Subject: New solar robot kit, starting with the car

Hello,

We sell science kits to schools and toy shops, for children from ten up. We want a 14-in-1 solar robot kit: one box of parts that builds fourteen models. Please start with the four-wheeled car, because its parts will be used again in the other thirteen. We expect to sell 200,000 kits a year.

Children build it by hand, with no tools, glue, screws, oil or grease. They take it apart again and build the next model, so no joint should need a push of more than 80 N. The lesson is how power travels. Pupils should see the motion pass along the car to the wheels, with several speeds to compare. It should look like a robot riding a car, with a body and a head.

There is no battery. The only supply is a solar panel giving 1.5 V and 0.15 W in full sun. In that light the car should do 0.2 m/s on a smooth, level floor, and it should still roll in three quarters of that light. The child must be able to make it run backwards. The panel must tilt by hand at least 45 degrees from level, and stay where it is put.

With the panel level, the finished car has to stand in our display tray, which is 160 mm long, 80 mm wide and 120 mm high. It should weigh no more than 90 g. It is used dry, indoors and out, and must pass EN 71 and ASTM F963.

All parts of the car together, bought items included, should cost us under 5 US dollars.

We have our own injection presses, toolroom and packing lines. Our regular suppliers cover turned, pressed and die-cast metal, wire goods, fasteners, rubber, foam, wood, film, circuit boards, small motors and plating.

Regards,
Product manager, science kits

# The design

## What 0.15 W has to move

The panel gives 100 mA at most. I take a 6 x 14 mm coreless motor: 1.2 V, 14,000 rpm, about 15 mA idle and 0.75 N mm per ampere. Its torque is (0.100 − 0.015) × 0.75 = 0.064 N mm.

At the 90 g limit the car weighs 0.88 N. With dry axles (friction 0.3 on a 1.5 mm journal radius, under an 18.4 mm wheel radius) and 0.012 for rolling, drag is 0.88 × (0.024 + 0.012) = 32 mN. At the expected 78 g it is 28 mN.

The other load is the child's hand. A pushed pin takes about 50 N, far more than anything the motor does.

## Ratio, and which axle drives

| Choice | Taken | Alternative | Why it loses |
|---|---|---|---|
| Driven axle | Front, through a row of gears | Rear, next to the body | Five meshes instead of nine would double the pull, but no motion would pass along the car |
| Motor to wheel | 78:1 | 157:1 | About 0.15 m/s, below the 0.2 asked |
| | | 39:1 | Pulls 27 mN, less than the drag |
| First stage | Crown wheel | Worm | At 5° lead and 0.2 friction it passes tan 5°/tan 16.3° = 30 % |
| Power unit | Bare motor, moulded gears | Bought gearmotor | Costs more and hides the lesson |
| Side members | Short lapped beams | One 97 mm rail | Fits only the car |

I allow 84 % per mesh with its bearings, so nine pass about 20 %. Axle torque is 0.064 × 78.4 × 0.2 = 1.0 N mm, or 54 mN at the floor. At three quarters of the current it is 38 mN. The front axle carries about 0.28 N, which at a grip of 0.5 holds 140 mN, so the wheels do not slip.

## A gearbox inside the robot's body

Three stages, 36/6, 48/10 and 49/9, give 157:1 at module 0.4. The motor's tail lies 24.4 mm from the output axis. Lying flat it would pass the body's end at 19.2 mm; upright it would pass the roof. At 50° it fits, with the roof raised over its tail.

These gears are acetal and run dry. A 1.5 mm ABS output shaft would see 16 × 10/(π × 1.5³) = 15 MPa at 10 N mm (0.064 × 157, before losses) and creep. The output shaft is therefore a steel hexagon, with a round 1.8 mm journal where the crown wheel idles. A press fit in its three hubs would take about 120 to 160 N each, up to twice what a child may be asked for. Their bores are therefore 0.02 mm wider than the hexagon: it slides in and still drives them, and the body's bearings keep them on it.

The crown mesh is the delicate one. A rib stands 0.15 mm behind the wheel's rim at the mesh and limits its tilt. Clear end covers let light and eyes in.

## The row of gears

Shafts stand 15 mm apart. Gears of 12 and 24 teeth at module 0.8 give 14.4 mm, and profile shift opens that to the pitch. One large and one small gear, four of each, make the whole row, which saves tools. Each has a disc or flange that keeps its mate in line, 0.5 mm from the tooth ends. The last mesh doubles the speed into the front axle.

The shafts are 4.3 mm ABS hexagons with 3.0 mm journals in 3.2 mm holes. Slit sleeves grip their corners and hold the gears in place.

## A chassis that comes apart

Two beams and a fork rail make each side, 4.5 mm thick and 37 mm from the other side. Two keys in each half lap stop it folding, and a barbed pin holds it shut. Solid pins grip on three narrow ribs, 0.06 mm over the hole, so the fit stays elastic. The body clicks into the forks on four pins, with 0.1 mm of spread a side.

The wheelbase is six pitches, 90 mm. With its leads the car is about 145 mm long, and a seventh pitch would use up the tray. Two arcs and two rods form a roll cage, for looks.

## Aiming the panel

The head carries the panel on a neck with two pivots, 13 mm apart. A 25 mm neck would bring the leads above 120 mm when raised. Within the neck's range, notches every 18° leave the tilt at most 9° off its best, a loss of 1 − cos 9° = 1.2 %.

A moulded leaf, 1.8 x 1 x 5.4 mm, clicks in notches 0.3 mm deep. Its force is 3 × 2300 × 0.15 × 0.3/5.4³ = 2 N, which at 3 mm radius holds about 6 N mm before friction. The 13 g head at about 20 mm asks 2.6 N mm.

Two pads of plain foam carry the panel, as self-adhesive ones would be glue. Each lies in a recess 1 mm deep, squeezed from 3 mm to 2 between head base and panel. Soft polyurethane foam then gives about 4 kPa. On the 45 mm² of ribs under each pad that makes 2 × 45 × 0.004 = 0.36 N, eight times the panel's weight. Over the pads' full 233 mm² it would be 1.9 N. The two ear caps stand midway between the pads and would take it all, just under 1 N each.

The two polarity caps are 0.06 mm tight. At 0.09 mm, like the wider ear caps, they would take 60 to 90 N; now it is 0.06/0.09 of that, 40 to 60 N. Each cap rings both halves of its boss, so the foam pushes against its wall and cannot slide it off.

## Leads instead of a switch

The motor's two leads end in ring terminals. Each is pinched by a coil spring soldered to the panel: 1.6 N/mm × 1.3 mm = 2 N. A pip catches in the ring's eye. Swapping the rings reverses the car; pulling one stops it.

## Materials and processes

| Pieces | Material | Process and what it asks |
|---|---|---|
| Rails, body, neck, panel frame, caps, wheels, large gears | White ABS | Moulded; thin walls, draft, straight pull |
| Pins, plastic shafts, sleeves, bushes, cage rods | Yellow ABS | Moulded; pins, shafts and rods parted along the axis |
| Small gears, arcs, output gear and stub, neck link, head base, eyes | Dark ABS | Moulded; only the head base needs a slide |
| End covers | Clear blue ABS | Moulded in a polished cavity |
| Gearbox gears | Acetal | Moulded; gates kept off the teeth |
| Output shaft | Steel C10C | Cold-headed, tumbled, nickelled |
| Round shaft | Steel S235 | Cut from wire, tumbled, nickelled |
| Tyres | Natural rubber | Pressed and cured |
| Terminal springs | Spring steel | Coiled, nickelled for solder |
| Panel pads | Soft polyurethane foam, 3 mm | Die-cut |
| Motor, panel with tags, ring terminals | – | Bought |

At 200,000 kits a year, a mould pays for itself on nearly every piece that we make.

## Building and servicing

The springs come soldered to the panel. The child lays pads and panel in the head base, closes the head with four caps, then joins head, neck and neck link. Motor, shafts and gears go into the left body half, the neck link's foot is laid in, and the right half closes on four dowels; the covers hold both. Gears and sleeves go on their shafts, the shafts stand in one side, and the other side closes over them. Body, cage, wheels and leads follow. It pulls apart in reverse, except that the springs stay soldered to the panel.

## Against the brief

| Target | Verdict |
|---|---|
| 160 x 80 x 120 mm, panel level | Met: about 145 x 69 x 103, or 109 high with the neck raised |
| 90 g | Met by estimate: 21 + 13 + 23 + 15 + 6 = 78 g |
| 0.2 m/s in full sun | To be tested; about 0.25 expected, as 28 mN of drag draws 59 mA and slows the motor to some 10,000 rpm |
| Rolls at three quarters of the light | To be tested; 38 mN against 28 |
| Motion and speeds in view | Met: four shafts ahead of the body, at 45, 89 and 179 rpm unloaded |
| Robot riding a car | Met: a body and a head, with two eyes and two ears, on four wheels |
| Runs backwards | Met: swap the rings |
| Tilt of 45° | Met: 54° in a notch, with the neck folded |
| Panel stays put | To be tested; 6 N mm against 2.6 |
| Push under 80 N, no tools | To be tested, at about 50 N a pin, 40 N for each of the body's four dowels if they are pressed home in turn, 70 N for the neck and 40 to 60 N for a polarity cap; the steel output shaft slides into its hubs. The end covers on their four tabs, the ear caps, the eyes and the motor pinion have still to be worked out, and eased if they pass 80 N |
| No glue | Met: the panel is pinched between plain foam and its frame |
| Dry use, indoors and out | Not shown: the press fits' grip and the ABS's colour after long hours in hot sun are to be tested |
| EN 71, ASTM F963 | To be tested; steel ends are tumbled |
| Under 5 dollars | Not costed, so open until suppliers' prices and our moulding costs are added up; served by shared gears, a bare motor and nearly slide-free moulds |
| Other thirteen models | Still to be designed on this pitch |

Weak spots that stay open: the nine dry meshes lose four fifths of the torque. Their loss must be measured before release, as with under 15 % left the car stops at three quarters of the light. With all play taken up, the crown mesh keeps only about one tooth in contact; if it skips at stall, the play must shrink. The cage is held against swinging only by its pins' friction, and needs a second pin a side if that slips.

design.py (build123d, millimetres) builds the pieces and their assembly, and ends with product, the parts list, where each made piece names the folder of its shop programs. Its other words: bodies: what moves as one, the first standing still; joins: how the copies of a body hold; joints: a tree, each at 0 in the pose drawn; stops: copies that meet at the end of a range; couples: gears, screws, belts and cables; followers: pushed along until they touch; rolls: how it runs on the floor; cables: drawn only; order: each copy with the way it comes from, and how far; show: about six seconds of the product at work; along: threaded on before the wire is fixed; limbs: a latch, tab or flap that bends as part of its piece; yearly: how many are made in a year; spec: the ratings, loads, sizes and flows of such a product; drives: what moves each axis. Part 1 of 2:

FILE: design.py
"""14-in-1 solar robot kit, built as the four-wheeled car. The front is at -x, the car's left side at -y."""

from math import acos, cos, degrees, pi, radians, sin, sqrt, tan

from build123d import *


# The kit's own system of holes and pins
PITCH = 15
ROW = 5
HOLE = 3.2
TIGHT = 0.06  # interference of a solid pin, over its ribs, and of a polarity cap; the hole stays elastic, so that the kit can be rebuilt
PIN_RIBS = 3
PIN_RIB_W = 0.4
SMALL_TIGHT = 0.03  # the same for dowels and hexagonal tips
SPRUNG = 0.09  # the same for slit prongs, saddles and wide caps
STEEL_TIGHT = 0.04  # the same for a steel shaft in an acetal gear
HUB_PLAY = 0.02  # of the steel hexagon in its three hubs, which it drives and the bearings shut in
PIN = HOLE + TIGHT
PLAY = 0.2  # running clearance
FINE_PLAY = 0.1  # the same in the gearbox and the neck
JOURNAL = HOLE - PLAY
LEAD = 0.3  # lead-in chamfers
WALL = 1.2
DRAFT = 1
DEEP_DRAFT = 0.55  # on deep ribs and long bores

# Chassis
HALF = 18.5  # half the torso's width, and half the gap between the rails
RAIL_T = 4.5
RAIL_H = 11
LAP = RAIL_T / 2
LAP_END = 3.3  # from the last hole to the end of a beam
LAP_GAP = 0.02  # between a tongue's end and the shoulder that it butts on
LAP_SHOULDER = PITCH - LAP_END - LAP_GAP
KEY = (1.1, 1.6, 0.9)  # on each lap's face: length, height and rise
KEY_X = 2.5  # from the lap's holes
POCKET_DEPTH = RAIL_T - WALL
FORK_RISE = 14.5
FORK_TOP = 18
FORK_MOUTH = 2.95
FORK_NECK = 3.15  # of a short pin, between its beads
BEAD_L = 0.9
HEX_FLATS = 4.3
HEX_CORNERS = 4.8
GROOVE_PITCH = 7.2
TIP_FLATS = 2.6
TIP_NOSE = 0.6  # beyond the wheel
TIP_PRONG_L = 6.5
TIP_PRONG_GAP = 0.7
SLEEVE_L = 7.5
HUB_D = 6.8
SHANK_L = 7.6
BARB = 0.3
BARB_L = 0.8
PRONG_L = 5.4
PRONG_GAP = 1
HEAD_D = 4.2
PIN_HEAD = 3.2
TAIL_PIN_SEAT = 5
BUSH_L = 7.6

# Wheels
AXLE_Z = 18.4
CORD = 3.3
TYRE_STRETCH = 0.4  # on the radius
RIM_R = AXLE_Z - CORD + TYRE_STRETCH
RIM_W = 3.8
LIP_R = RIM_R + 0.6
LIP_Z = 1.3
LIP_SPAN = 46
WHEEL_W = 5
WHEEL_Y = 31.3
INNER_HOLES_R = 5.6
OUTER_HOLES_R = 11.2
FRONT_WHEEL_ANGLE = 150
REAR_WHEEL_ANGLE = 340

# Chassis gears
MODULE = 0.8
LARGE_TEETH = 24
SMALL_TEETH = 12
LARGE_DISC = 1.3
LARGE_FACE = 2.4
LARGE_L = 5
SMALL_FACE = LARGE_FACE
SMALL_L = 5
SIDE_GAP = 0.5  # between tooth ends and the mate's disc or flange; two shafts float by 0.4 against each other
LARGE_Y = -2.95  # back of a large gear in the middle row
SMALL_Y = LARGE_Y + LARGE_DISC + SIDE_GAP
ROW_STEP = SMALL_Y + SMALL_L - LARGE_Y  # from the middle row of gears to the right one

# Torso: its sketches have their origin on the output axis, and depths count from a side plate's outer face
TORSO_X = 5 * PITCH
OUTPUT_RISE = 19.5
OUTPUT_Z = AXLE_Z + OUTPUT_RISE
TORSO_END = 19.2
TORSO_FLOOR = -11.6
TORSO_TOP = 29
PLATE = 1.4
RIB = 1.5  # at the root
ROOF = 19.5
ROOF_TOP = ROOF - 0.1  # where the draft leaves it, near the middle
NOTCH_R = 6.5
NOTCH_AT = (0, 33.6)
BUMP = [(-11.8, TORSO_TOP), (-10.2, 31.6), (-4, 31.6), (-4, TORSO_TOP)]
FORK_HOLE = (PITCH, FORK_RISE - OUTPUT_RISE)
MID_HOLE = (7.3, 8.5)
TOP_HOLE = (11.5, 24.7)
SHOULDER_HOLE = (14, 20.3)
TOP_HOLE_DEPTH = 3.2
BOSS_R = 2.8
BOSS_H = 4.3
POSTS = [(-FORK_HOLE[0], FORK_HOLE[1]), FORK_HOLE, (-17, 17.2), (15.3, 22.6)]
DOWEL = 1.8
TABS = [FORK_HOLE[1], 22.2]
TAB_W = 4.2
TAB_T = 1.5
SLOT_HALF = 3.4
STUB_D = 5.4
STUB_END = 22.5
SEAT_H = 2.6
FOOT = 5.4
FOOT_T = 2.5
STEM_D = 4.6
COVER_T = 3.2
COVER_HOLES = [8, 3.3]
COVER_HOLE_Y = 14.3

FINE_MODULE = 0.4
MOTOR_TEETH = 6
CROWN_TEETH = 36
RED_TEETH = 10
GREEN_WHEEL_TEETH = 48
GREEN_PINION_TEETH = 9
WHITE_TEETH = 49
FINE_SHIFT = 0.4
CROWN_ROOT = 1.8  # from the motor's axis
CROWN_H = 0.85
CROWN_PAD_GAP = 0.15  # behind the crown wheel's rim, at the mesh
THRUST = 0.05  # end play behind the crown wheel, on each of its two thrust faces
FINE_FACE = 1.6
IDLER_DISTANCE = FINE_MODULE * (RED_TEETH + GREEN_WHEEL_TEETH) / 2
IDLER_ANGLE = 148.5
STEEL_D = 1.5
STEEL_FLATS = 1.5
RED_JOURNAL = 1.8  # the round part of the output shaft
ROUND_SHAFT_L = 24
SEAT_PLAY = 0.02  # of the round shaft, which is shut in between the halves
ROUND_SHAFT_Y = -11.5
SHAFT_FREE = 12.7  # of the output shaft, on each side of the white gear
MOTOR_ANGLE = 50
MOTOR_D = 6
MOTOR_L = 14
MOTOR_SHAFT = 0.8
MOTOR_FRONT = 10.4  # from the output axis
MOTOR_TIP = 6.6
MOTOR_PINION_END = 5.4
MOTOR_PINION_FACE = 2.6
MOTOR_PINION_L = 3.7
MOTOR_Y = -6.4
RED_Y = -9.4
RED_BACK = 0.2
GREEN_Y = -6.7
WHITE_Y = -4
WHITE_L = 3.4
WHITE_BACK = 0.4
CRADLE_H = 14.5
LEAD_SLOT = -1.4  # from the motor's axis

# Roll cage
ARC_R = 43  # of its holes
ARC_OUTER = 46.3
ARC_INNER = 36.5
ARC_BAND = 39.6
ARC_HOLES = [-37, -16, 0, 16, 37]
ARC_LAP = 4  # degrees to each side of the quarter's ends
ARC_LEAN = 118.6

# Neck and head: the head's origin is on the axis of its ears
NECK_RISE = 5.1
NECK_L = 13
NECK_LEAN = 33
NECK_R = 2.8
NECK_FRONT = 2.5
NECK_BACK = 6.5
NECK_CHEEK = 3.4
NECK_PEG = 2.4
NECK_PEG_TIGHT = 0.05
NECK_PEGS = [-0.1, -3.6]  # from the line of the pivots
NECK_W = 7
NECK_TOP_W = 5
BLADE = 2.2
BLADE_R = 3
PIVOT_D = 3
PIVOT_L = 9.2
CLICK = 18  # degrees from notch to notch on a blade's rim
CLICK_DEPTH = 0.3
LEAF_X = 3.3  # from a pivot to its detent's leaf
LEAF_T = 1
LEAF_L = 5.4
LEAF_W = 1.8
HEAD_PIVOT = (10.9, -3.4)
BASE_HALF = 17
BASE_FRONT = -14.5
BASE_CHIN = -2.9
BASE_TOP = 6.2
BASE_SLOPE = [(13.4, 0), (19.6, BASE_TOP)]
BARREL_R = 6
EYE_Y = 7.5
EYE_Z = 0.6
EYE_R = 5.5
EYE_FRONT = -19
EYE_BORE = 8.6
EAR_BOSS_D = 9
EAR_END = 21.2
PAD = (9, 26)
PAD_T = 1  # of the squeezed foam, above the head base's ribs
PAD_SINK = 1  # of the foam, in its recess in the ribs
PAD_CORNER = 1
PAD_X = [-8, 8]
PAD_RIB_Y = 7
BOARD_T = 1.1
FRAME_UNDER = BASE_TOP + PAD_T + BOARD_T
FRAME_TOP = FRAME_UNDER + 1
FRAME_FRONT = -27
SKIRT = [(FRAME_FRONT, 7.6), (-14.7, 4.6), (-11.2, -2), (-8.4, -2), (-7, 0), (6, 0), (9, 1.7), (12, 5.3), (14.4, FRAME_UNDER)]
SKIRT_BEAD = 0.25
WINDOW_X = -3.5
WINDOW = (37, 31)
KNUCKLE_X = 20
KNUCKLE_R = 4
KNUCKLE_Y = [6.5, 11.5, 15.3, HALF]  # the inner knuckle, the gap, the outer knuckle
KNUCKLE_BEVEL = 1
KNUCKLE_BLEND = 5
CAP_BOSS_D = 6
CAP_BOSS_END = 21.2
SPRING_D = 4
SPRING_SEAT = 7.7
SPRING_WIRE = 0.5
SPRING_COILS = 9
SPRING_FREE = 8.6
PANEL_TAG_Y = SPRING_SEAT + 1
PANEL_TAG = (0.8, 0.3)
PIP_R = 1.5
PIP_H = 0.5
RAMP_START = 0.8  # from the spring's axis
RAMP_ANGLE = 20
LUG_T = 0.3
LUG_ANGLES = [55, 45]
SLEEVE_END = 18
WIRE = 0.9

SPRING_L = KNUCKLE_Y[2] - LUG_T - SPRING_SEAT
SUBTRACT = Mode.SUBTRACT
ON_FACE = (Align.CENTER, Align.CENTER, Align.MIN)


def polar(r, angle, about=(0, 0)):
    return about[0] + r * cos(radians(angle)), about[1] + r * sin(radians(angle))


def mirrored(point):
    return [(-point[0], point[1]), point]


def level(z):
    return Plane.XY.offset(z)


def across(y):
    """The plane at y, whose sketches have x and z as their axes; it faces -y."""
    return Plane.XZ.offset(-y)


def along_motor(s, n):
    """A point of the torso's sketch, s along the motor's axis and n above it."""
    return polar(n, MOTOR_ANGLE + 90, polar(s, MOTOR_ANGLE))


IDLER = polar(IDLER_DISTANCE, IDLER_ANGLE)
FORK_LAP_HOLES = [*mirrored((PITCH, 0)), *mirrored((PITCH, ROW)), *mirrored((PITCH - ROW, 0))]


def shape(*points):
    with BuildSketch() as sketch:
        Polygon(*points, align=None)
    return sketch.sketch


def patch(x0, x1, y0, y1, radius=0):
    with BuildSketch() as sketch:
        with Locations(((x0 + x1) / 2, (y0 + y1) / 2)):
            RectangleRounded(abs(x1 - x0), abs(y1 - y0), radius) if radius else Rectangle(abs(x1 - x0), abs(y1 - y0))
    return sketch.sketch


def motor_patch(s0, s1, n0, n1):
    return shape(along_motor(s0, n0), along_motor(s1, n0), along_motor(s1, n1), along_motor(s0, n1))


def disc(r, at=(0, 0)):
    with BuildSketch() as sketch:
        with Locations(at):
            Circle(r)
    return sketch.sketch


def oval(a, b, r):
    with BuildSketch() as sketch:
        SlotCenterPoint(((a[0] + b[0]) / 2, (a[1] + b[1]) / 2), b, 2 * r)
    return sketch.sketch


def hexagon(flats, corners=0):
    with BuildSketch() as sketch:
        RegularPolygon(flats / 2, 6, major_radius=False)
        if corners:
            Circle(corners / 2, mode=Mode.INTERSECT)
    return sketch.sketch


def sector(r0, r1, a0, a1):
    with BuildSketch() as sketch:
        with BuildLine():
            for r in (r0, r1):
                ThreePointArc(polar(r, a0), polar(r, (a0 + a1) / 2), polar(r, a1))
            for a in (a0, a1):
                Line(polar(r0, a), polar(r1, a))
        make_face()
    return sketch.sketch


def gear(module, teeth, shift=0.0, addendum=1.0, dedendum=1.25, thinned=0.12):
    """Involute teeth of 20 degrees, thinned by so many modules for backlash; one tooth points along x."""
    involute = lambda angle: tan(angle) - angle
    pressure, pitch = radians(20), module * teeth / 2
    base, tip, root = pitch * cos(pressure), pitch + module * (addendum + shift), pitch - module * (dedendum - shift)
    thick = module * (pi / 2 + 2 * shift * tan(pressure) - thinned)
    half = lambda r: degrees(thick / 2 / pitch + involute(pressure) - involute(acos(min(base / r, 1))))
    start = max(base, root)
    with BuildSketch() as sketch:
        with BuildLine():
            for k in range(teeth):
                a, step = 360 * k / teeth, 360 / teeth
                for way in (-1, 1):
                    ThreePointArc(*(polar(r, a + way * half(r)) for r in (start, (start + tip) / 2, tip)))
                    if root < start:
                        Line(polar(root, a + way * half(start)), polar(start, a + way * half(start)))
                ThreePointArc(polar(tip, a - half(tip)), polar(tip, a), polar(tip, a + half(tip)))
                ThreePointArc(polar(root, a + half(start)), polar(root, a + step / 2), polar(root, a + step - half(start)))
        make_face()
    return sketch.sketch


def turned(*points):
    """A solid of revolution about z through (radius, z) points."""
    with BuildPart() as solid:
        revolve(Plane.XZ * shape(*points), Axis.Z)
    return solid.part


def lying_pin(*points):
    """A pin along y, from (radius, y) points."""
    with BuildPart() as pin:
        revolve(shape(*points), Axis.Y)
    return pin.part


def bore(d, z0, z1, through=True):
    """The room of a hole that is entered at z0, with a lead-in at each open end."""
    r, way = d / 2, 1 if z1 > z0 else -1
    end = [(r, z1 - way * LEAD), (r + LEAD, z1)] if through else [(r, z1)]
    return turned((0, z0), (r + LEAD, z0), (r, z0 + way * LEAD), *end, (0, z1))


def taper(length):
    """What the draft of a socket, and of the pin that fits it, takes off the radius."""
    return length * tan(radians(DEEP_DRAFT))


def socket(d, z0, z1):
    """The room of a blind hole with draft, which is d across behind its lead-in."""
    r, way = d / 2, 1 if z1 > z0 else -1
    return turned((0, z0), (r + LEAD, z0), (r, z0 + way * LEAD), (r - taper(abs(z1 - z0) - LEAD), z1), (0, z1))


def dowel(r, z, length):
    """The pin for such a socket, standing on z."""
    way = 1 if length > 0 else -1
    return turned((0, z), (r + taper(LEAD), z), (r - taper(abs(length) - 2 * LEAD), z + length - way * LEAD), (r - LEAD, z + length), (0, z + length))


def between_ribs(d):
    """The room round a solid pin for a hole d across. It leaves narrow ribs to grip by, so that a hand can push the pin home"""
    half, flank = (PIN_RIB_W + TIGHT) / 2, 0.15
    rib = shape((-flank, -half - flank), (flank, flank - half), (flank, half - flank), (-flank, half + flank))
    with BuildSketch() as room:
        Circle(d / 2 + FINE_PLAY)
        Circle((d - FINE_PLAY) / 2, mode=SUBTRACT)
        with PolarLocations(d / 2, PIN_RIBS):
            add(rib, mode=SUBTRACT)
    return room.sketch


def pin_relief(y0, y1):
    """That room on one of the kit's pins, which lies along y."""
    with BuildPart() as room:
        extrude(across(y0) * between_ribs(HOLE), abs(y1 - y0), dir=(0, y1 - y0, 0))
    return room.part


def hex_mouth(flats):
    """The radius at which the lead-in of a hexagonal hole begins."""
    return 0.6 * flats + 0.05


def hex_bore(flats, z0, z1, through=True):
    """The room of a hexagonal hole, whose lead-in breaks the flats."""
    way, mouth = 1 if z1 > z0 else -1, hex_mouth(flats)
    depth = mouth - 0.45 * flats
    with BuildPart() as room:
        extrude(level(z0) * hexagon(flats), z1 - z0)
        for z, inward in [(z0, way), (z1, -way)][: 1 + through]:
            add(turned((0, z), (mouth, z), (mouth - depth, z + inward * depth), (0, z + inward * depth)))
    return room.part


def drafted(sketch, z, height, angle=DRAFT):
    """The sketch at z, extruded up by height (down, if negative) and narrowing by the mould's draft."""
    with BuildPart() as solid:
        extrude(sketch, abs(height), dir=(0, 0, 1))
        draft(solid.faces().filter_by(lambda face: abs(face.normal_at().Z) < 0.5), Plane.XY, angle)
    return Pos(0, 0, z) * (solid.part if height > 0 else solid.part.mirror(Plane.XY))


# ---- Chassis


def lap_key(x, y, way, play=0):
    """A key that stands on a lap's face, or with play the socket for the mate's key. The two keys stop the lap from folding.
    Its ends are round, so that on a rail's free lap it clears the axle's bush."""
    length, height, rise = KEY
    reach = (height - length) / 2
    with BuildPart() as key:
        add(drafted(oval((x, y - reach), (x, y + reach), length / 2 + play), 0, way * (rise + 5 * play)))
        if not play:
            chamfer(key.edges().group_by(Axis.Z)[-1 if way > 0 else 0], 0.2)
    return key.part


def make_beam():
    """Two pitches long, with a keyed half lap on each face and three slots beside each lap."""
    end = PITCH + LAP_END
    with BuildPart() as beam:
        add(drafted(patch(-end, end, -RAIL_H / 2, RAIL_H / 2, 0.8), 0, LAP))
        fillet(beam.edges().group_by(Axis.Z)[-1], 0.4)
        extrude(patch(LAP_SHOULDER, end + 1, -RAIL_H, RAIL_H), LAP, mode=SUBTRACT)
        add(beam.part.rotate(Axis.Y, 180))
        for turn in (0, 180):
            with Locations(Rot(0, turn, 0)):
                for y in (-3.2, 0, 3.2):
                    add(drafted(patch(2.9, LAP_SHOULDER - WALL, y - 1.05, y + 1.05), LAP, -POCKET_DEPTH), mode=SUBTRACT)
        for x, z0, z1 in ((-PITCH, 0, LAP), (0, -LAP, LAP), (PITCH, -LAP, 0)):
            with Locations((x, -ROW / 2), (x, ROW / 2)):
                add(bore(HOLE, z0, z1), mode=SUBTRACT)
        for side in (-1, 1):
            add(lap_key(side * (PITCH + KEY_X), 0, side))
            add(lap_key(side * (PITCH - KEY_X), 0, -side, LAP_GAP), mode=SUBTRACT)
    return beam.part


def make_fork_rail():
    """Its origin is on the middle hole of the lower row, in the lap's plane; +z is outward."""
    end, low, top = PITCH + LAP_END, (ROW - RAIL_H) / 2, (ROW + RAIL_H) / 2
    with BuildSketch() as outline:
        Polygon((0, low), (end, low), (end, FORK_TOP), (LAP_SHOULDER, FORK_TOP), (LAP_SHOULDER, top), (0, top), align=None)
        with Locations((PITCH, FORK_TOP)):
            Rectangle(FORK_MOUTH, 2 * (FORK_TOP - FORK_RISE), mode=SUBTRACT)
        fillet([v for v in outline.vertices() if v.X > 1 and abs(v.Y - FORK_RISE) > 1], 0.7)
        mirror(about=Plane.YZ)
    with BuildSketch() as lap:
        add(patch(LAP_SHOULDER, end + 1, low - 1, top + 0.1))
        add(patch(PITCH - ROW - 2.8, end, low - 1, 2.6))
    with BuildPart() as rail:
        add(drafted(outline.sketch, 0, LAP))
        mirror(about=Plane.XY)
        for side in (-1, 1):
            extrude(lap.sketch if side > 0 else lap.sketch.mirror(Plane.YZ), LAP, dir=(0, 0, 1), mode=SUBTRACT)
            for x0, x1, y0, y1 in ((2.9, 10.4, 3.8, 6.8), (2.9, 6, -1.8, 2.6), (12.7, 14.5, 9.3, 11.7), (15.5, 17.2, 9.3, 11.7)):
                add(drafted(patch(side * x0, side * x1, y0, y1), -LAP, POCKET_DEPTH), mode=SUBTRACT)
            add(lap_key(side * (PITCH + KEY_X), ROW / 2, 1))
            add(lap_key(side * (PITCH - KEY_X), ROW / 2, -1, LAP_GAP), mode=SUBTRACT)
        with Locations(*FORK_LAP_HOLES):
            add(bore(HOLE, -LAP, 0), mode=SUBTRACT)
        with Locations((0, 0), (0, ROW)):
            add(bore(HOLE, -LAP, LAP), mode=SUBTRACT)
        with Locations(*mirrored((PITCH, FORK_RISE))):
            add(bore(HOLE, -LAP, LAP), mode=SUBTRACT)
    return rail.part


def wheel_tip(length):
    """A hexagon along z with a barbed nose, which is no wider than the journal, so that it passes through rail and bush."""
    r, end = JOURNAL / 2, length + TIP_NOSE
    seat = length - hex_mouth(TIP_FLATS - SMALL_TIGHT) + r
    with BuildPart() as tip:
        add(turned((0, seat - 0.4), (r - 0.4, seat - 0.4), (r, seat), (r, length + 0.05), (r - 0.45, end), (0, end)))
        extrude(patch(-JOURNAL, JOURNAL, -TIP_FLATS / 2, TIP_FLATS / 2), end, mode=Mode.INTERSECT)
        extrude(hexagon(TIP_FLATS, JOURNAL - 0.1), length)
    return tip.part


def hex_rod(end, tip=0):
    """A grooved hexagonal rod along y with a journal beyond each shoulder; tip adds a slit hexagon, whose barbs snap into a wheel's lead-in."""
    collar, shoulder = 2 * GROOVE_PITCH, HALF - PLAY
    with BuildPart() as rod:
        extrude(hexagon(HEX_FLATS, HEX_CORNERS), collar)
        for z in (0, GROOVE_PITCH, 2 * GROOVE_PITCH):
            add(turned((1.85, z - 0.3), (2.6, z - 0.6), (2.6, z + 0.6), (1.85, z + 0.3)), mode=SUBTRACT)
        nose = [(JOURNAL / 2, end)] if tip else [(JOURNAL / 2, end - LEAD), (JOURNAL / 2 - LEAD, end)]
        r = HEX_FLATS / 2
        add(turned((0, collar), (1.85, collar), (1.85, collar + 0.3), (r, collar + 0.6), (r, shoulder - 0.2), (r - 0.2, shoulder), (JOURNAL / 2, shoulder), *nose, (0, end)))
        if tip:
            add(level(end) * wheel_tip(tip))
            extrude(Plane.XZ * prong_slot(end + tip + TIP_NOSE, TIP_PRONG_L, TIP_PRONG_GAP), JOURNAL, both=True, mode=SUBTRACT)
        mirror(about=Plane.XY)
    with BuildPart() as lying:
        add(rod.part, rotation=(90, 0, 0))
    return lying.part


def make_gear_shaft():
    return hex_rod(HALF + RAIL_T)


def make_axle():
    # One through axle for each pair of wheels
    return hex_rod(WHEEL_Y - WHEEL_W / 2, WHEEL_W)


def make_cage_rod():
    r, pin, end = 2.2, PIN / 2, HALF + RAIL_T
    grooves = [(r - dip, k * GROOVE_PITCH + dy) for k in range(-2, 3) for dip, dy in ((0, -0.4), (0.25, 0), (0, 0.4))]
    nose = [(r, HALF - 0.2), (r - 0.2, HALF), (pin, HALF), (pin, end - LEAD), (pin - LEAD, end), (0, end)]
    with BuildPart() as rod:
        add(lying_pin(*((x, -y) for x, y in reversed(nose)), *grooves, *nose))
        for side in (-1, 1):
            add(pin_relief(side * HALF, side * end), mode=SUBTRACT)
    return rod.part


def make_axle_bush():
    r = JOURNAL / 2 + 0.05
    with BuildPart() as bush:
        add(drafted(disc(2.55), 0, BUSH_L / 2))
        chamfer(bush.edges().group_by(Axis.Z)[-1], 0.2)
        mirror(about=Plane.XY)
        add(bore(2 * r, -BUSH_L / 2, BUSH_L / 2), mode=SUBTRACT)
    return bush.part


def make_sleeve():
    """A slit collar that grips the shaft's corners and keeps a gear in its place."""
    with BuildPart() as sleeve:
        add(drafted(disc(HUB_D / 2 + 0.05), 0, SLEEVE_L, DEEP_DRAFT))
        extrude(disc(4.1), WALL)
        add(bore(HEX_CORNERS - SPRUNG, 0, SLEEVE_L), mode=SUBTRACT)
        add(drafted(patch(-0.65, 0.65, -HUB_D, HUB_D), SLEEVE_L, -(SLEEVE_L - WALL - 0.6)), mode=SUBTRACT)
    return sleeve.part


def make_large_gear():
    """Teeth stand on the rim of a full disc; the back has a ring groove and four curved pockets."""
    with BuildPart() as large:
        extrude(level(LARGE_DISC) * gear(MODULE, LARGE_TEETH, 0.3), LARGE_FACE)
        add(turned((0, LARGE_DISC), (7.6, LARGE_DISC), (7.6, LARGE_DISC + 0.4), (8.3, LARGE_DISC + 0.4), (8.7, LARGE_DISC + LARGE_FACE), (0, LARGE_DISC + LARGE_FACE)), mode=SUBTRACT)
        extrude(level(LARGE_DISC + 0.4) * disc(8.9), LARGE_FACE, mode=SUBTRACT)
        extrude(disc(10.7), LARGE_DISC)
        add(drafted(disc(HUB_D / 2), LARGE_DISC, LARGE_L - LARGE_DISC))
        add(turned((6.2, 0), (7.3, 0), (7.1, 0.3), (6.4, 0.3)), mode=SUBTRACT)
        for a0, a1 in ((-22, 22), (38, 142), (158, 202), (218, 322)):
            extrude(sector(4, 5.2, a0, a1), 0.3, dir=(0, 0, 1), mode=SUBTRACT)
        add(hex_bore(HEX_FLATS + 0.05, 0, LARGE_L), mode=SUBTRACT)
    return large.part


def make_small_gear():
    with BuildPart() as small:
        extrude(gear(MODULE, SMALL_TEETH, 0.4), SMALL_FACE)
        extrude(level(SMALL_FACE) * disc(6.4), WALL)
        extrude(level(SMALL_FACE + WALL) * hexagon(6.5), SMALL_L - SMALL_FACE - WALL)
        add(hex_bore(HEX_FLATS + 0.05, 0, SMALL_L), mode=SUBTRACT)
    return small.part


def make_wheel():
    """Ribbed on +z, smooth on -z. Three lips on each face take turns to hold the tyre."""
    rim, face, web = RIM_W / 2, WHEEL_W / 2, -0.5
    with BuildPart() as wheel:
        add(turned((0, -face), (8.2, -face), (8.7, -rim), (RIM_R - 0.4, -rim), (RIM_R, 0.7 - rim), (RIM_R, rim - 0.7), (RIM_R - 0.4, rim),
                   (12.9, rim), (12.8, web), (9.6, web), (9.4, face - 0.3), (9.1, face), (0, face)))
        for k in range(6):
            way = 1 if k % 2 else -1
            lip = shape((RIM_R - 1, way * 0.7), (RIM_R, way * 0.7), (LIP_R, way * LIP_Z), (LIP_R, way * rim), (RIM_R - 1, way * rim))
            revolve(Rot(0, 0, 60 * k - LIP_SPAN / 2) * (Plane.XZ * lip), Axis.Z, LIP_SPAN)
        for k in range(3):
            with BuildSketch() as pocket:
                add(sector(3, 7.9, 120 * k + 10, 120 * k + 110))
                with PolarLocations(INNER_HOLES_R, 3):
                    Circle(BOSS_R, mode=SUBTRACT)
                fillet(pocket.vertices(), 0.4)
            extrude(level(web) * pocket.sketch, face - web, mode=SUBTRACT)
        with PolarLocations(OUTER_HOLES_R, 4):
            add(turned((0, -face + 0.2), (2.5, -face + 0.2), (2.7, -rim), (2.7, web), (2.6, face - 0.2), (0, face - 0.2)))
            add(bore(HOLE, -face + 0.2, face - 0.2), mode=SUBTRACT)
        with PolarLocations(INNER_HOLES_R, 3):
            add(bore(HOLE, -face, face), mode=SUBTRACT)
        # The axle's sprung tip drives by its hexagon, and its barbs catch in either lead-in
        add(hex_bore(TIP_FLATS - SMALL_TIGHT, -face, face), mode=SUBTRACT)
    return wheel.part


def make_tyre():
    with BuildPart() as tyre:
        Torus(AXLE_Z - CORD / 2, CORD / 2)
    return tyre.part


def make_short_pin():
    """Its -y half is pressed into the torso, up to the middle bead; a fork clicks onto the neck between the two beads."""
    r, neck, bead, end = PIN / 2, FORK_NECK / 2, HOLE / 2 + LEAD, RAIL_T + 0.05
    with BuildPart() as pin:
        add(lying_pin((0, -RAIL_T), (r - LEAD, -RAIL_T), (r - taper(RAIL_T - 2 * LEAD), LEAD - RAIL_T), (r, TIGHT / 2 - LEAD), (bead - 0.1, -0.1), (bead - 0.1, 0), (neck, 0), (neck, end),
                      (bead, end), (bead, end + BEAD_L - 0.2), (bead - 0.2, end + BEAD_L), (0, end + BEAD_L)))
        add(pin_relief(-RAIL_T, TIGHT / 2 - LEAD), mode=SUBTRACT)
    return pin.part


def pin_head():
    """A rounded head with two flats for the fingers; its underside is at the origin, and it stands along -y."""
    r = HEAD_D / 2
    with BuildPart() as head:
        add(lying_pin((0, -PIN_HEAD), (r, -PIN_HEAD), (r, 0), (0, 0)))
        fillet(head.edges().filter_by(GeomType.CIRCLE).sort_by(Axis.Y)[0], 0.9)
        add(finger_flats(r - 0.25, 1.1 - PIN_HEAD, -0.5), mode=SUBTRACT)
    return head.part


def finger_flats(z, y0, y1):
    """The room over a flat on each side of a pin."""
    with BuildPart() as room:
        extrude(Plane.YZ * shape((y0, z), (y1, z), (y1 + 0.5, z + 0.5), (y0 - 0.5, z + 0.5)), HEAD_D, both=True)
        mirror(about=Plane.XY)
    return room.part


def prong_slot(tip, length, gap=PRONG_GAP):
    return patch(-gap / 2, gap / 2, tip - length, tip + 1, gap / 2 - 0.05)


def make_lap_pin():
    """Its collar bears on the rail's inner face, and its barbs, in the outer lead-in, draw the lap shut; a firm pull lets them go."""
    r, waist, tip, collar = (HOLE + SPRUNG) / 2, HOLE / 2 - BARB, SHANK_L + BARB_L, SHANK_L - RAIL_T
    with BuildPart() as pin:
        add(pin_head())
        add(lying_pin((0, 0), (HEAD_D / 2, 0), (r + 0.1, 0.9), (r + 0.1, collar - 1.1), (HEAD_D / 2 + 0.1, collar - 0.7), (HEAD_D / 2 + 0.1, collar),
                      (r, collar), (r, SHANK_L - LEAD), (r - LEAD, SHANK_L), (0, SHANK_L)))
        with Locations(*mirrored((2 * BARB, 0))):
            add(lying_pin((0, SHANK_L - 2 * BARB), (waist - 2 * BARB, SHANK_L - 2 * BARB), (waist, SHANK_L), (waist, SHANK_L + 0.15), (waist - 0.45, tip), (0, tip)))
        extrude(prong_slot(tip, PRONG_L), PIN, both=True, mode=SUBTRACT)
    return pin.part


def make_cage_pin():
    """Its shank is pressed through the arc, and its prongs spring in the torso's tapered hole."""
    r, prong = PIN / 2, (HOLE + SPRUNG) / 2 - taper(SHANK_L - RAIL_T - 2 * LEAD)
    with BuildPart() as pin:
        add(pin_head())
        add(lying_pin((0, 0), (r, 0), (r, RAIL_T + LEAD), (prong, SHANK_L - LEAD), (r - LEAD, SHANK_L), (0, SHANK_L)))
        add(pin_relief(0, RAIL_T), mode=SUBTRACT)
        extrude(prong_slot(SHANK_L, PRONG_L), PIN, both=True, mode=SUBTRACT)
    return pin.part


def make_tail_pin():
    """The kit's long pin, which the car wears as an exhaust pipe."""
    r, body, tip = PIN / 2, 8.5, 17.5
    with BuildPart() as pin:
        add(lying_pin((0, -TAIL_PIN_SEAT), (r - LEAD, -TAIL_PIN_SEAT), (r, LEAD - TAIL_PIN_SEAT), (r, 0), (2.15, 0), (2.15, 1.2), (1.95, 1.4), (1.95, body - 0.6),
                      (r, body), (r, tip - 2.2), (1.85, tip - 1.5), (1.85, tip - 0.8), (1.5, tip), (0, tip)))
        add(pin_relief(-TAIL_PIN_SEAT, 0), mode=SUBTRACT)
        extrude(prong_slot(tip, 3.5), PIN, both=True, mode=SUBTRACT)
        add(finger_flats(1.7, 2.8, body - 1.8), mode=SUBTRACT)
    return pin.part


def make_arc():
    """A quarter of the kit's big wheel, centred on +x. Its flat, toothed face is on -z, its pocketed face on +z."""
    full, end, beside_hole = 45 - ARC_LAP, 45 + ARC_LAP, 3.7
    with BuildPart() as arc:
        add(drafted(sector(ARC_INNER, ARC_OUTER, -end, full), 0, LAP))
        add(drafted(sector(ARC_BAND, ARC_OUTER, -full, end), 0, -LAP))
        with PolarLocations(0, 9, -35, 90):
            add(drafted(shape((ARC_INNER + 0.1, -1.2), (ARC_BAND + 0.5, -2.3), (ARC_BAND + 0.5, 2.3), (ARC_INNER + 0.1, 1.2)), 0, -LAP))
        for a0, a1 in zip(ARC_HOLES, ARC_HOLES[1:]):
            add(drafted(sector(40.9, ARC_OUTER - WALL, a0 + beside_hole, a1 - beside_hole), LAP, -POCKET_DEPTH), mode=SUBTRACT)
        add(drafted(sector(40.9, ARC_OUTER - WALL, 1.6 - end, ARC_HOLES[0] - beside_hole), LAP, -1), mode=SUBTRACT)
        add(drafted(sector(ARC_INNER + 1.1, 39.8, 1.7 - end, full - 1.7), LAP, -1), mode=SUBTRACT)
        with Locations(*(polar(ARC_R, a) for a in ARC_HOLES)):
            add(bore(HOLE, -LAP, LAP), mode=SUBTRACT)
        with Locations(polar(ARC_R, 45)):
            add(bore(HOLE, -LAP, 0), mode=SUBTRACT)
        with Locations(polar(ARC_R, -45)):
            add(turned((0, 0), (PIN / 2, 0), (PIN / 2, -1.6), (PIN / 2 - 0.5, -2.1), (0, -2.1)))
    return arc.part


# ---- Torso


def torso_shell(window_half, window_depth):
    """What both halves share: the side plate on z = 0, with floor, roof, posts and tabs standing on it."""
    deep, under = HALF - PLATE, ROOF - RIB - 0.05
    bend = lambda height, n: ((height * cos(radians(MOTOR_ANGLE)) - n) / sin(radians(MOTOR_ANGLE)), height)
    with BuildSketch() as plate:
        add(patch(-TORSO_END, TORSO_END, TORSO_FLOOR, TORSO_TOP))
        add(shape(*BUMP))
        add(disc(NOTCH_R, NOTCH_AT), mode=SUBTRACT)
    with BuildSketch() as rim:
        add(patch(-TORSO_END, TORSO_END, 27.2, 35))
        add(disc(NOTCH_R + 1.3, NOTCH_AT))
        add(plate.sketch, mode=Mode.INTERSECT)
    inside = level(PLATE)
    with BuildPart() as shell:
        extrude(plate.sketch, PLATE)
        extrude(inside * rim.sketch, WALL)
        # Floor, with the slot for the middle row of gears and the window for the output gear
        add(drafted(patch(-TORSO_END, TORSO_END, TORSO_FLOOR, TORSO_FLOOR + RIB), PLATE, deep - SLOT_HALF, DEEP_DRAFT))
        add(drafted(patch(-window_half, window_half, TORSO_FLOOR - 1, TORSO_FLOOR + 3), HALF, -window_depth), mode=SUBTRACT)
        # Roof, which rises over the motor's tail, and the channel for the neck link's foot
        roof = shape((-TORSO_END, under), bend(under, 3.1), along_motor(27, 3.1), along_motor(27, 3.1 + RIB), bend(ROOF, 3.1 + RIB), (-TORSO_END, ROOF))
        add(drafted(roof, PLATE, deep, DEEP_DRAFT))
        foot_floor = under - FOOT_T + 0.1
        add(drafted(patch(-FOOT / 2 - 1.4, FOOT / 2 + 1.4, foot_floor - 1.4, ROOF - 0.5, 1.2), PLATE, deep, DEEP_DRAFT))
        add(drafted(patch(-FOOT / 2 - 0.1, FOOT / 2 + 0.1, foot_floor - 0.1, under + 0.15), HALF, -deep, DEEP_DRAFT), mode=SUBTRACT)
        with Locations((0, under - 0.5, HALF)):
            Cylinder((STEM_D + FINE_PLAY) / 2, 3, rotation=(-90, 0, 0), align=ON_FACE, mode=SUBTRACT)
        for at in POSTS:
            add(drafted(disc(2.15, at), PLATE, deep, DEEP_DRAFT))
        # Pin holes with their bosses, and the output shaft's bearing
        for at in mirrored(FORK_HOLE):
            add(drafted(disc(BOSS_R, at), PLATE, RAIL_T))
        for top, shoulder in zip(mirrored(TOP_HOLE), mirrored(SHOULDER_HOLE)):
            add(drafted(oval(top, shoulder, BOSS_R), PLATE, BOSS_H - PLATE))
        extrude(inside * disc(4), SEAT_H - PLATE)
        add(bore(STUB_D + FINE_PLAY, 0, SEAT_H), mode=SUBTRACT)
        for side in (-1, 1):
            for y in TABS:
                root, tip, half = side * (TORSO_END - 2.4), side * (TORSO_END + COVER_T), TAB_W / 2
                extrude(inside * shape((root, y - half), (tip - side * LEAD, y - half), (tip, y - half + LEAD),
                                       (tip, y + half - LEAD), (tip - side * LEAD, y + half), (root, y + half)), TAB_T)
    return shell.part


def torso_holes():
    """The blind pin holes of a side plate; those above the roof are vented."""
    with BuildPart() as holes:
        for at, depth in ((FORK_HOLE, RAIL_T + 0.1), (TOP_HOLE, TOP_HOLE_DEPTH), (SHOULDER_HOLE, TOP_HOLE_DEPTH)):
            with Locations(*mirrored(at)):
                add(socket(HOLE, 0, depth))
        with Locations(*mirrored(TOP_HOLE)):
            Cone(1, 0.9, BOSS_H, align=ON_FACE)
        with Locations((-SHOULDER_HOLE[0], SHOULDER_HOLE[1] + 0.2)):
            Cone(0.8, 0.7, BOSS_H, align=ON_FACE)
    return holes.part


def make_torso_left():
    """The half with the motor's cradle. Its inside is on -z."""
    motor_z, tail = HALF + MOTOR_Y, MOTOR_FRONT + MOTOR_L
    axis = Plane((0, 0, motor_z), x_dir=(0, 0, 1), z_dir=(*polar(1, MOTOR_ANGLE), 0))
    boss_top, seat = HALF + GREEN_Y - PLAY, (MOTOR_D - SPRUNG) / 2
    with BuildPart() as half:
        add(torso_shell(4.5, 7))
        # Cradle for the 0614 motor (6 x 14 mm): two saddles pinch the can, with a notch for its nose and a slot that holds its leads
        add(drafted(motor_patch(MOTOR_FRONT - 1.25, tail + 1.3, -4.3, 4.3), PLATE, CRADLE_H - PLATE, DEEP_DRAFT))
        for s0, s1 in ((MOTOR_FRONT - 0.1, 13.4), (14.4, 20.4), (21.4, tail + 0.1)):
            add(drafted(motor_patch(s0, s1, -3.1, 3.1), CRADLE_H, -(CRADLE_H - PLATE), DEEP_DRAFT), mode=SUBTRACT)
        for s0, s1, r, n in ((12, 23, seat, 0), (MOTOR_FRONT - 2, MOTOR_FRONT + 1, 1.3, 0), (tail - 1, tail + 2, WIRE / 2, LEAD_SLOT)):
            with BuildSketch(axis.offset(s0)):
                with Locations((0, -n)):
                    Circle(r)
                    Rectangle(CRADLE_H - motor_z, 2 * r, align=(Align.MIN, Align.CENTER))
            extrude(amount=s1 - s0, mode=SUBTRACT)
        # A rib behind the mesh stops the crown wheel from tilting away from the pinion
        add(drafted(motor_patch(5.6, MOTOR_FRONT - 1, -0.7, 0.7), PLATE, HALF + RED_Y + RED_BACK - CROWN_PAD_GAP - PLATE, DEEP_DRAFT))
        # Boss of the round shaft on its rib, and the guards round the red gear
        add(drafted(disc(2.25, IDLER), PLATE, boss_top - PLATE, DEEP_DRAFT))
        add(drafted(patch(IDLER[0] - 0.65, IDLER[0] + 0.65, TORSO_FLOOR + 0.7, ROOF - 0.7), PLATE, 8.5, DEEP_DRAFT))
        add(drafted(patch(IDLER[0] - 5, IDLER[0], IDLER[1] - 0.6, IDLER[1] + 0.6), PLATE, 7, DEEP_DRAFT))
        add(drafted(sector(10.1, 11.4, -66, 30), PLATE, 10.5, DEEP_DRAFT))
        for a in (100, 232, 345):
            add(drafted(sector(7.9, 9, a - 14, a + 14), PLATE, 6.5, DEEP_DRAFT))
        add(drafted(disc(BOSS_R, MID_HOLE), PLATE, 3))
        add(torso_holes(), mode=SUBTRACT)
        with Locations(MID_HOLE):
            add(socket(HOLE, 0, TOP_HOLE_DEPTH), mode=SUBTRACT)
        with Locations(mirrored(MID_HOLE)[0]):
            add(turned((0, 0), (HOLE / 2 + LEAD, 0), (HOLE / 2, LEAD), (HOLE / 2, PLATE), (HOLE / 2 + 0.1, boss_top), (0, boss_top)), mode=SUBTRACT)
        with Locations(IDLER):
            add(bore(STEEL_D + SEAT_PLAY, boss_top, HALF + ROUND_SHAFT_Y, through=False), mode=SUBTRACT)
        with Locations(*POSTS):
            add(socket(DOWEL, HALF, HALF - 3.4), mode=SUBTRACT)
        mirror(about=Plane.XY, mode=Mode.REPLACE)
    return half.part


def make_torso_right():
    """The half with the dowels. Its inside is on +z."""
    boss_top, r = 9.5, (DOWEL + SMALL_TIGHT) / 2
    finger = HALF - MOTOR_Y - MOTOR_D / 2 - PLATE
    with BuildPart() as half:
        add(torso_shell(8, 9.8))
        # Finger that keeps the motor in its cradle
        add(drafted(motor_patch(16.6, 18.1, -2.2, 1.9), PLATE, finger, DEEP_DRAFT))
        add(drafted(motor_patch(14.5, 20, -0.75, 0.75), PLATE, finger, DEEP_DRAFT))
        add(drafted(disc(2.25, IDLER), PLATE, boss_top - PLATE, DEEP_DRAFT))
        add(torso_holes(), mode=SUBTRACT)
        with Locations(*mirrored(MID_HOLE)):
            add(turned((0, 0), (HOLE / 2 + LEAD, 0), (HOLE / 2, LEAD), (HOLE / 2, PLATE), (HOLE / 2 + 0.1, boss_top), (0, boss_top)), mode=SUBTRACT)
        with Locations(IDLER):
            add(bore(STEEL_D + SEAT_PLAY, boss_top, HALF - ROUND_SHAFT_Y - ROUND_SHAFT_L - 0.3, through=False), mode=SUBTRACT)
        with Locations(*POSTS):
            add(dowel(r, HALF, 3))
    return half.part


def cover(notch_top, notch_bottom, notch_depth, socket_y, socket_depth):
    """A shallow tray with its rim on z = 0, four windows for the tabs, four pin sockets and one for a shaft."""
    floor, low = COVER_T - WALL, TORSO_FLOOR
    with BuildSketch() as outline:
        Polygon((0, low + 4.6), (3.2, low + 4.6), (4, low), (HALF, low), (HALF, TORSO_TOP), (notch_top, TORSO_TOP),
                (notch_bottom, TORSO_TOP - notch_depth), (0, TORSO_TOP - notch_depth), align=None)
        mirror(about=Plane.YZ)
        fillet(outline.vertices(), 1.6)
    with BuildSketch() as hollow:
        add(outline.sketch)
        offset(amount=-WALL)
    with BuildPart() as tray:
        add(drafted(outline.sketch, 0, COVER_T))
        chamfer(tray.edges().group_by(Axis.Z)[-1], 0.6)
        extrude(hollow.sketch, floor, mode=SUBTRACT)
        for side in (-1, 1):
            edge = HALF - PLATE
            for y in TABS:
                extrude(patch(side * (edge - TAB_T - PLAY - WALL), side * (HALF - 1), y - TAB_W / 2 - WALL, y + TAB_W / 2 + WALL), floor)
                # The window grips the tab by its edges, and bends it inward a little, which draws the halves together
                window = patch(side * (edge - TAB_T - PLAY), side * (edge - SMALL_TIGHT), y - (TAB_W - TIGHT) / 2, y + (TAB_W - TIGHT) / 2)
                extrude(window, COVER_T, mode=SUBTRACT)
                add(drafted(window, LEAD, -LEAD, -40), mode=SUBTRACT)
            sockets = [(side * COVER_HOLE_Y, y) for y in COVER_HOLES]
            add(drafted(oval(*sockets, 2.7), floor, -floor - 2.6))
            with Locations(*sockets):
                add(bore(HOLE, COVER_T, -2.6), mode=SUBTRACT)
        add(drafted(disc(3.6, (0, socket_y)), floor, -(socket_depth - WALL)))
        with Locations((0, socket_y)):
            add(hex_bore(HEX_FLATS + 0.1, COVER_T, COVER_T - socket_depth), mode=SUBTRACT)
        extrude(level(COVER_T) * disc(2.8, (0, socket_y)), -0.6, mode=SUBTRACT)
    return tray.part


def make_front_cover():
    return cover(8.6, 6.2, 9, 8.2, 5)


def make_rear_cover():
    with BuildPart() as rear:
        add(cover(11.5, 9, 6, 14.5, 4.2))
        extrude(level(COVER_T - WALL) * patch(-11.5, 11.5, -2.7, 8.7, 1), -0.4)
        extrude(level(COVER_T) * patch(-10.3, 10.3, -1.5, 7.5, 0.8), -0.4, mode=SUBTRACT)
    return rear.part


# ---- Gearbox


def fine_pinion(teeth):
    return gear(FINE_MODULE, teeth, FINE_SHIFT, 0.9, 1.55, 0.05)


def fine_wheel(teeth):
    """Its teeth are long, so that they stay in mesh when the bores' play lets the gears part; they give most of the backlash."""
    return gear(FINE_MODULE, teeth, -FINE_SHIFT, 1.2, 1.25, 0.22)


def fine_bore(shaft, length):
    """A running bore whose lead-ins are small, to leave a thin pinion its wall and the gear a long land."""
    r, lead = (shaft + FINE_PLAY) / 2, LEAD / 2
    return turned((0, 0), (r + lead, 0), (r, lead), (r, length - lead), (r + lead, length), (0, length))


def make_motor_can():
    """Coreless motor 0614; its front face is on z = 0."""
    with BuildPart() as can:
        add(turned((0, -MOTOR_L), (MOTOR_D / 2, -MOTOR_L), (MOTOR_D / 2, -0.3), (MOTOR_D / 2 - 0.3, 0), (1.2, 0), (1.2, 0.8), (0, 0.8)))
        extrude(level(0.8) * disc(MOTOR_SHAFT / 2 + 0.02), -MOTOR_L + 1, mode=SUBTRACT)
    return can.part


def make_motor_rotor():
    with BuildPart() as rotor:
        extrude(level(1.9 - MOTOR_L) * disc(MOTOR_SHAFT / 2), MOTOR_L - 1.9 + MOTOR_FRONT - MOTOR_TIP)
    return rotor.part


def make_motor_pinion():
    """The motor's shaft bottoms in it."""
    with BuildPart() as pinion:
        extrude(gear(FINE_MODULE, MOTOR_TEETH, 0.5, 0.8, 1.3, 0), MOTOR_PINION_FACE)
        extrude(level(MOTOR_PINION_FACE) * disc(1.8), MOTOR_PINION_L - MOTOR_PINION_FACE)
        add(bore(MOTOR_SHAFT - STEEL_TIGHT, MOTOR_PINION_L, MOTOR_TIP - MOTOR_PINION_END, through=False), mode=SUBTRACT)
    return pinion.part


CROWN_FACE = MOTOR_Y - CROWN_ROOT - RED_Y  # the red gear's disc, on which its crown teeth stand


def make_red_gear():
    """A crown wheel for the motor's pinion, with a pinion of its own; it idles on the round part of the output shaft."""
    length = WHITE_Y - FINE_PLAY - RED_Y
    with BuildPart() as tooth:
        for r, foot, top in ((7, 0.32, 0.1), (7.7, 0.48, 0.07)):
            with BuildSketch(Plane.YZ.offset(r)):
                Polygon((-foot, CROWN_FACE), (foot, CROWN_FACE), (top, CROWN_FACE + CROWN_H), (-top, CROWN_FACE + CROWN_H), align=None)
        loft(ruled=True)
    with BuildPart() as red:
        extrude(level(RED_BACK) * disc(7.8), CROWN_FACE - RED_BACK)
        extrude(disc(2.2), RED_BACK)
        with PolarLocations(0, CROWN_TEETH):
            add(tooth.part)
        extrude(level(CROWN_FACE) * fine_pinion(RED_TEETH), length - CROWN_FACE)
        add(fine_bore(RED_JOURNAL, length), mode=SUBTRACT)
    return red.part


def make_green_gear():
    """Wheel and pinion in one; the collar between them runs against the white gear's face."""
    collar, length = WHITE_Y + WHITE_BACK - PLAY - GREEN_Y, WHITE_Y + WHITE_L - 0.4 - GREEN_Y
    with BuildPart() as green:
        extrude(fine_wheel(GREEN_WHEEL_TEETH), FINE_FACE)
        extrude(level(FINE_FACE) * disc(3.2), collar - FINE_FACE)
        extrude(level(collar) * fine_pinion(GREEN_PINION_TEETH), length - collar)
        add(fine_bore(STEEL_D, length), mode=SUBTRACT)
    return green.part


def make_white_gear():
    """It slides on up to the shoulder of the shaft's round part, so that its bore has no lead-in on that side."""
    with BuildPart() as white:
        extrude(level(WHITE_BACK) * fine_wheel(WHITE_TEETH), FINE_FACE)
        extrude(disc(2.2), WHITE_L)
        extrude(hexagon(STEEL_FLATS + HUB_PLAY), WHITE_L, mode=SUBTRACT)
    return white.part


OUTPUT_SHAFT_L = 2 * SHAFT_FREE + WHITE_L
STUB_Y = RED_Y - THRUST
STUB_SEAT = STUB_Y - WHITE_Y + SHAFT_FREE
SHAFT_POINT = 0.4


def make_output_shaft():
    """Hexagonal and pointed at both ends. The round part between them is the red gear's journal, and the stop for stub and white gear."""
    r, end = RED_JOURNAL / 2, OUTPUT_SHAFT_L
    with BuildPart() as shaft:
        extrude(hexagon(STEEL_FLATS), end)
        extrude(level(STUB_SEAT) * disc(r), SHAFT_FREE - STUB_SEAT)
        for z, inward in ((0, 1), (end, -1)):
            add(turned((r - SHAFT_POINT, z), (r, z), (r, z + inward * SHAFT_POINT)), mode=SUBTRACT)
    return shaft.part


def make_round_shaft():
    with BuildPart() as shaft:
        extrude(disc(STEEL_D / 2), ROUND_SHAFT_L)
        chamfer(shaft.edges().filter_by(GeomType.CIRCLE), LEAD)
    return shaft.part


def output_socket(end, depth):
    """The room in a stub's outer end, which takes the hexagonal tip of an axle in other builds."""
    with BuildPart() as room:
        add(drafted(hexagon(TIP_FLATS + 0.1), end, -depth, DEEP_DRAFT))
        extrude(level(end) * disc(1.75), -1.2)
    return room.part


OUTPUT_GEAR_Y = WHITE_Y + WHITE_L
OUTPUT_WHEEL_Z = SMALL_Y + ROW_STEP - OUTPUT_GEAR_Y
OUTPUT_FACE = 3
OUTPUT_GRIP = 6  # of output gear and stub on the shaft; from there on the bore is cored wider, from the other end


def make_output_gear():
    """The wheel that drives the chassis, a pinion that the car leaves unused, and the right-hand journal."""
    wheel, back = OUTPUT_WHEEL_Z, OUTPUT_WHEEL_Z + OUTPUT_FACE
    shoulder, end = HALF - SEAT_H - PLAY - OUTPUT_GEAR_Y, STUB_END - OUTPUT_GEAR_Y
    with BuildPart() as output:
        extrude(level(wheel) * gear(MODULE, LARGE_TEETH, addendum=0.8), OUTPUT_FACE)  # short teeth, which clear the round shaft
        add(turned((0, back - 1.6), (7.1, back - 1.6), (7.2, back), (0, back)), mode=SUBTRACT)
        extrude(level(wheel) * gear(MODULE, SMALL_TEETH, 0.4), -SMALL_FACE)
        add(turned((0, 0), (2.1, 0), (2.2, wheel - SMALL_FACE), (3.5, wheel), (3.5, back - 1.6), (3.4, shoulder), (STUB_D / 2, shoulder),
                   (STUB_D / 2 - 0.07, end - 0.2), (STUB_D / 2 - 0.27, end), (0, end)))
        add(hex_bore(STEEL_FLATS + HUB_PLAY, 0, OUTPUT_GRIP, through=False), mode=SUBTRACT)
        add(output_socket(end, end - OUTPUT_GRIP), mode=SUBTRACT)
    return output.part


STUB_SHOULDER = STUB_Y + HALF - SEAT_H - THRUST

def make_output_stub():
    """The left-hand journal. It slides on up to the shaft's shoulder, and its inner end keeps the red gear against the motor's pinion."""
    end = STUB_Y + STUB_END
    with BuildPart() as stub:
        add(turned((0, 0), (2.2, 0), (2.3, STUB_SHOULDER - WALL), (3.6, STUB_SHOULDER - WALL), (3.6, STUB_SHOULDER), (STUB_D / 2, STUB_SHOULDER),
                   (STUB_D / 2 - 0.07, end - 0.2), (STUB_D / 2 - 0.27, end), (0, end)))
        extrude(hexagon(STEEL_FLATS + HUB_PLAY), OUTPUT_GRIP, mode=SUBTRACT)
        add(output_socket(end, end - OUTPUT_GRIP), mode=SUBTRACT)
    return stub.part


# ---- Neck and head


def wedge(half, z=0, y=0):
    """A slab about y, half thick to each side at the height z, that narrows by the draft above and below it."""
    reach = 12
    lean = reach * tan(radians(DEEP_DRAFT))
    with BuildPart() as slab:
        section = shape((-half, 0), (lean - half, -reach), (half - lean, -reach), (half, 0), (half - lean, reach), (lean - half, reach))
        extrude(Plane.YZ * Pos(y, z) * section, 30, both=True)
    return slab.part


def cross_pin():
    """The pivot of a blade, along y."""
    r, end = (PIVOT_D - FINE_PLAY) / 2, PIVOT_L / 2
    return lying_pin((0, -end), (r - LEAD, -end), (r, LEAD - end), (r, end - LEAD), (r - LEAD, end), (0, end))


def click_vee(depth):
    """A right-angled vee on +x, so high, whose point lies at the bottom of a notch."""
    r = BLADE_R - CLICK_DEPTH
    return shape((r, 0), (r + depth, -depth), (r + depth, depth))


def notches(at, first, count):
    """The notches in a blade's rim, in which a leaf of the neck clicks"""
    with BuildSketch() as row:
        with Locations(at), PolarLocations(0, count, first, count * CLICK):
            add(click_vee(CLICK_DEPTH + 0.1))
    return row.sketch


def make_neck_link():
    """Its origin is on the torso's roof, its stem along y and its cross pin along z."""
    neck, upright, collar, blend = RIB - 0.1, Plane.ZX, WALL + 0.1, 0.6
    with BuildPart() as link:
        extrude(upright * disc(6), collar)
        chamfer(link.edges().group_by(Axis.Y)[-1], 0.3)
        add(wedge(collar / 2, y=collar / 2), mode=Mode.INTERSECT)
        extrude(upright.offset(-neck) * disc(STEM_D / 2), neck + 0.5)
        extrude(patch(-FOOT / 2, FOOT / 2, -neck - FOOT_T, -neck), FOOT / 2, both=True)
        with BuildSketch():
            add(disc(BLADE_R, (0, NECK_RISE)))
            add(patch(-BLADE_R, BLADE_R, 0.5, NECK_RISE))
            add(notches((0, NECK_RISE), NECK_LEAN, 5), mode=SUBTRACT)
        extrude(amount=BLADE / 2, both=True)
        # The blade's root is blended into the collar
        with BuildSketch(Plane.YZ):
            add(patch(0.5, collar + blend - 0.02, -BLADE / 2 - blend, BLADE / 2 + blend))
            with Locations(*((collar + blend - 0.02, side * (BLADE / 2 + blend)) for side in (-1, 1))):
                Circle(blend, mode=SUBTRACT)
        extrude(amount=BLADE_R, both=True)
        with Locations(Pos(0, NECK_RISE) * Rot(90, 0, 0)):
            add(cross_pin())
    return link.part


NECK_GAP = BLADE / 2 + 0.1
NECK_FACE = NECK_GAP + NECK_CHEEK


def at_both_pivots(sketch):
    """The sketch beside the neck's lower pivot, and its mirror image beside the upper one."""
    return [sketch, sketch.mirror(Plane.YZ.offset(NECK_L / 2))]


def detent_leaf():
    """It stands on the neck's back wall, and its nose lies in a notch of the blade"""
    with BuildSketch() as leaf:
        add(patch(LEAF_X, LEAF_X + LEAF_T, -LEAF_L, LEAF_X - BLADE_R + CLICK_DEPTH))
        add(click_vee(LEAF_X - BLADE_R + CLICK_DEPTH))
    return leaf.sketch


def neck_windows(z):
    """The room over each leaf, from z outward."""
    nose, tip, back = LEAF_X - BLADE_R + CLICK_DEPTH + 0.1, BLADE_R - CLICK_DEPTH - 0.1, LEAF_X + LEAF_T + 0.1
    with BuildPart() as rooms:
        for window in at_both_pivots(shape((LEAF_X - 0.1, -LEAF_L), (back, -LEAF_L), (back, nose), (tip, nose), (tip, -nose))):
            add(drafted(window, NECK_GAP, NECK_W, -DEEP_DRAFT))
            if z < NECK_GAP:
                extrude(level(z) * window, NECK_GAP - z, dir=(0, 0, 1))
    return rooms.part


def neck_half():
    """A long closed barrel and a short open one on an eight-sided cheek; z = 0 is the face on which the halves meet, and +y the front."""
    slot = BLADE_R + 0.5
    end = [(0, NECK_FRONT), (0, -NECK_FRONT), (2, 0.8 - NECK_BACK), (2.8, -NECK_BACK)]
    outline = shape(*end, *((NECK_L - x, y) for x, y in reversed(end)))
    with BuildPart() as half:
        add(drafted(outline, NECK_GAP, NECK_CHEEK))
        chamfer(half.edges().group_by(Axis.Z)[-1], 0.3)
        extrude(patch(slot, NECK_L - slot, NECK_FRONT - 1, NECK_FRONT), NECK_GAP)
        add(turned((0, NECK_GAP), (NECK_R, NECK_GAP), (NECK_R - 0.1, NECK_W - 0.5), (NECK_R - 0.6, NECK_W), (1.5, NECK_W), (1.4, NECK_W - 0.9), (0, NECK_W - 0.9)))
        add(bore(PIVOT_D, NECK_GAP, PIVOT_L / 2 + 0.3, through=False), mode=SUBTRACT)
        with Locations((NECK_L, 0)):
            add(turned((0, NECK_GAP), (NECK_R, NECK_GAP), (NECK_R - 0.05, NECK_TOP_W - 0.3), (NECK_R - 0.35, NECK_TOP_W), (0, NECK_TOP_W)))
            add(bore(PIVOT_D, NECK_GAP, NECK_TOP_W), mode=SUBTRACT)
        add(neck_windows(NECK_GAP), mode=SUBTRACT)
    return half.part


def make_neck_left():
    """The half with the sockets, and with a detent's leaf for each blade, which is moulded through the window above it."""
    with BuildPart() as left:
        add(neck_half())
        extrude(patch(LEAF_X, NECK_L - LEAF_X, -NECK_BACK, -LEAF_L), NECK_GAP, both=True)
        for leaf in at_both_pivots(detent_leaf()):
            extrude(leaf, LEAF_W / 2, both=True)
        # A lead-in on each nose lets the blade in at any angle
        with Locations((0, 0, -LEAF_W / 2), (NECK_L, 0, -LEAF_W / 2)):
            Cone(BLADE_R + 0.1, BLADE_R - CLICK_DEPTH - 0.1, CLICK_DEPTH + 0.2, align=ON_FACE, mode=SUBTRACT)
        with Locations(*((NECK_L / 2, y) for y in NECK_PEGS)):
            add(socket(NECK_PEG, NECK_GAP, NECK_FACE), mode=SUBTRACT)
    return left.part


def make_neck_right():
    with BuildPart() as right:
        add(neck_half())
        with Locations(*((NECK_L / 2, y) for y in NECK_PEGS)):
            add(dowel((NECK_PEG + NECK_PEG_TIGHT) / 2 + taper(2 * NECK_GAP), NECK_GAP, -NECK_GAP - NECK_FACE))
            for room in between_ribs(NECK_PEG).faces():
                add(drafted(room, -NECK_FACE, NECK_CHEEK, DEEP_DRAFT), mode=SUBTRACT)
        mirror(about=Plane.XZ, mode=Mode.REPLACE)
    return right.part


def half_round(d, y0, y1, at, upper, bore_d=0):
    """Half of a boss along y, above or below its axis at (x, z); base and frame each bring one half."""
    with BuildPart() as boss:
        with BuildSketch(across(max(y0, y1))):
            with Locations(at):
                Circle(d / 2)
                if bore_d:
                    Circle(bore_d / 2, mode=SUBTRACT)
                Rectangle(2 * d, d, align=(Align.CENTER, Align.MAX if upper else Align.MIN), mode=SUBTRACT)
        extrude(amount=abs(y1 - y0))
    return boss.part
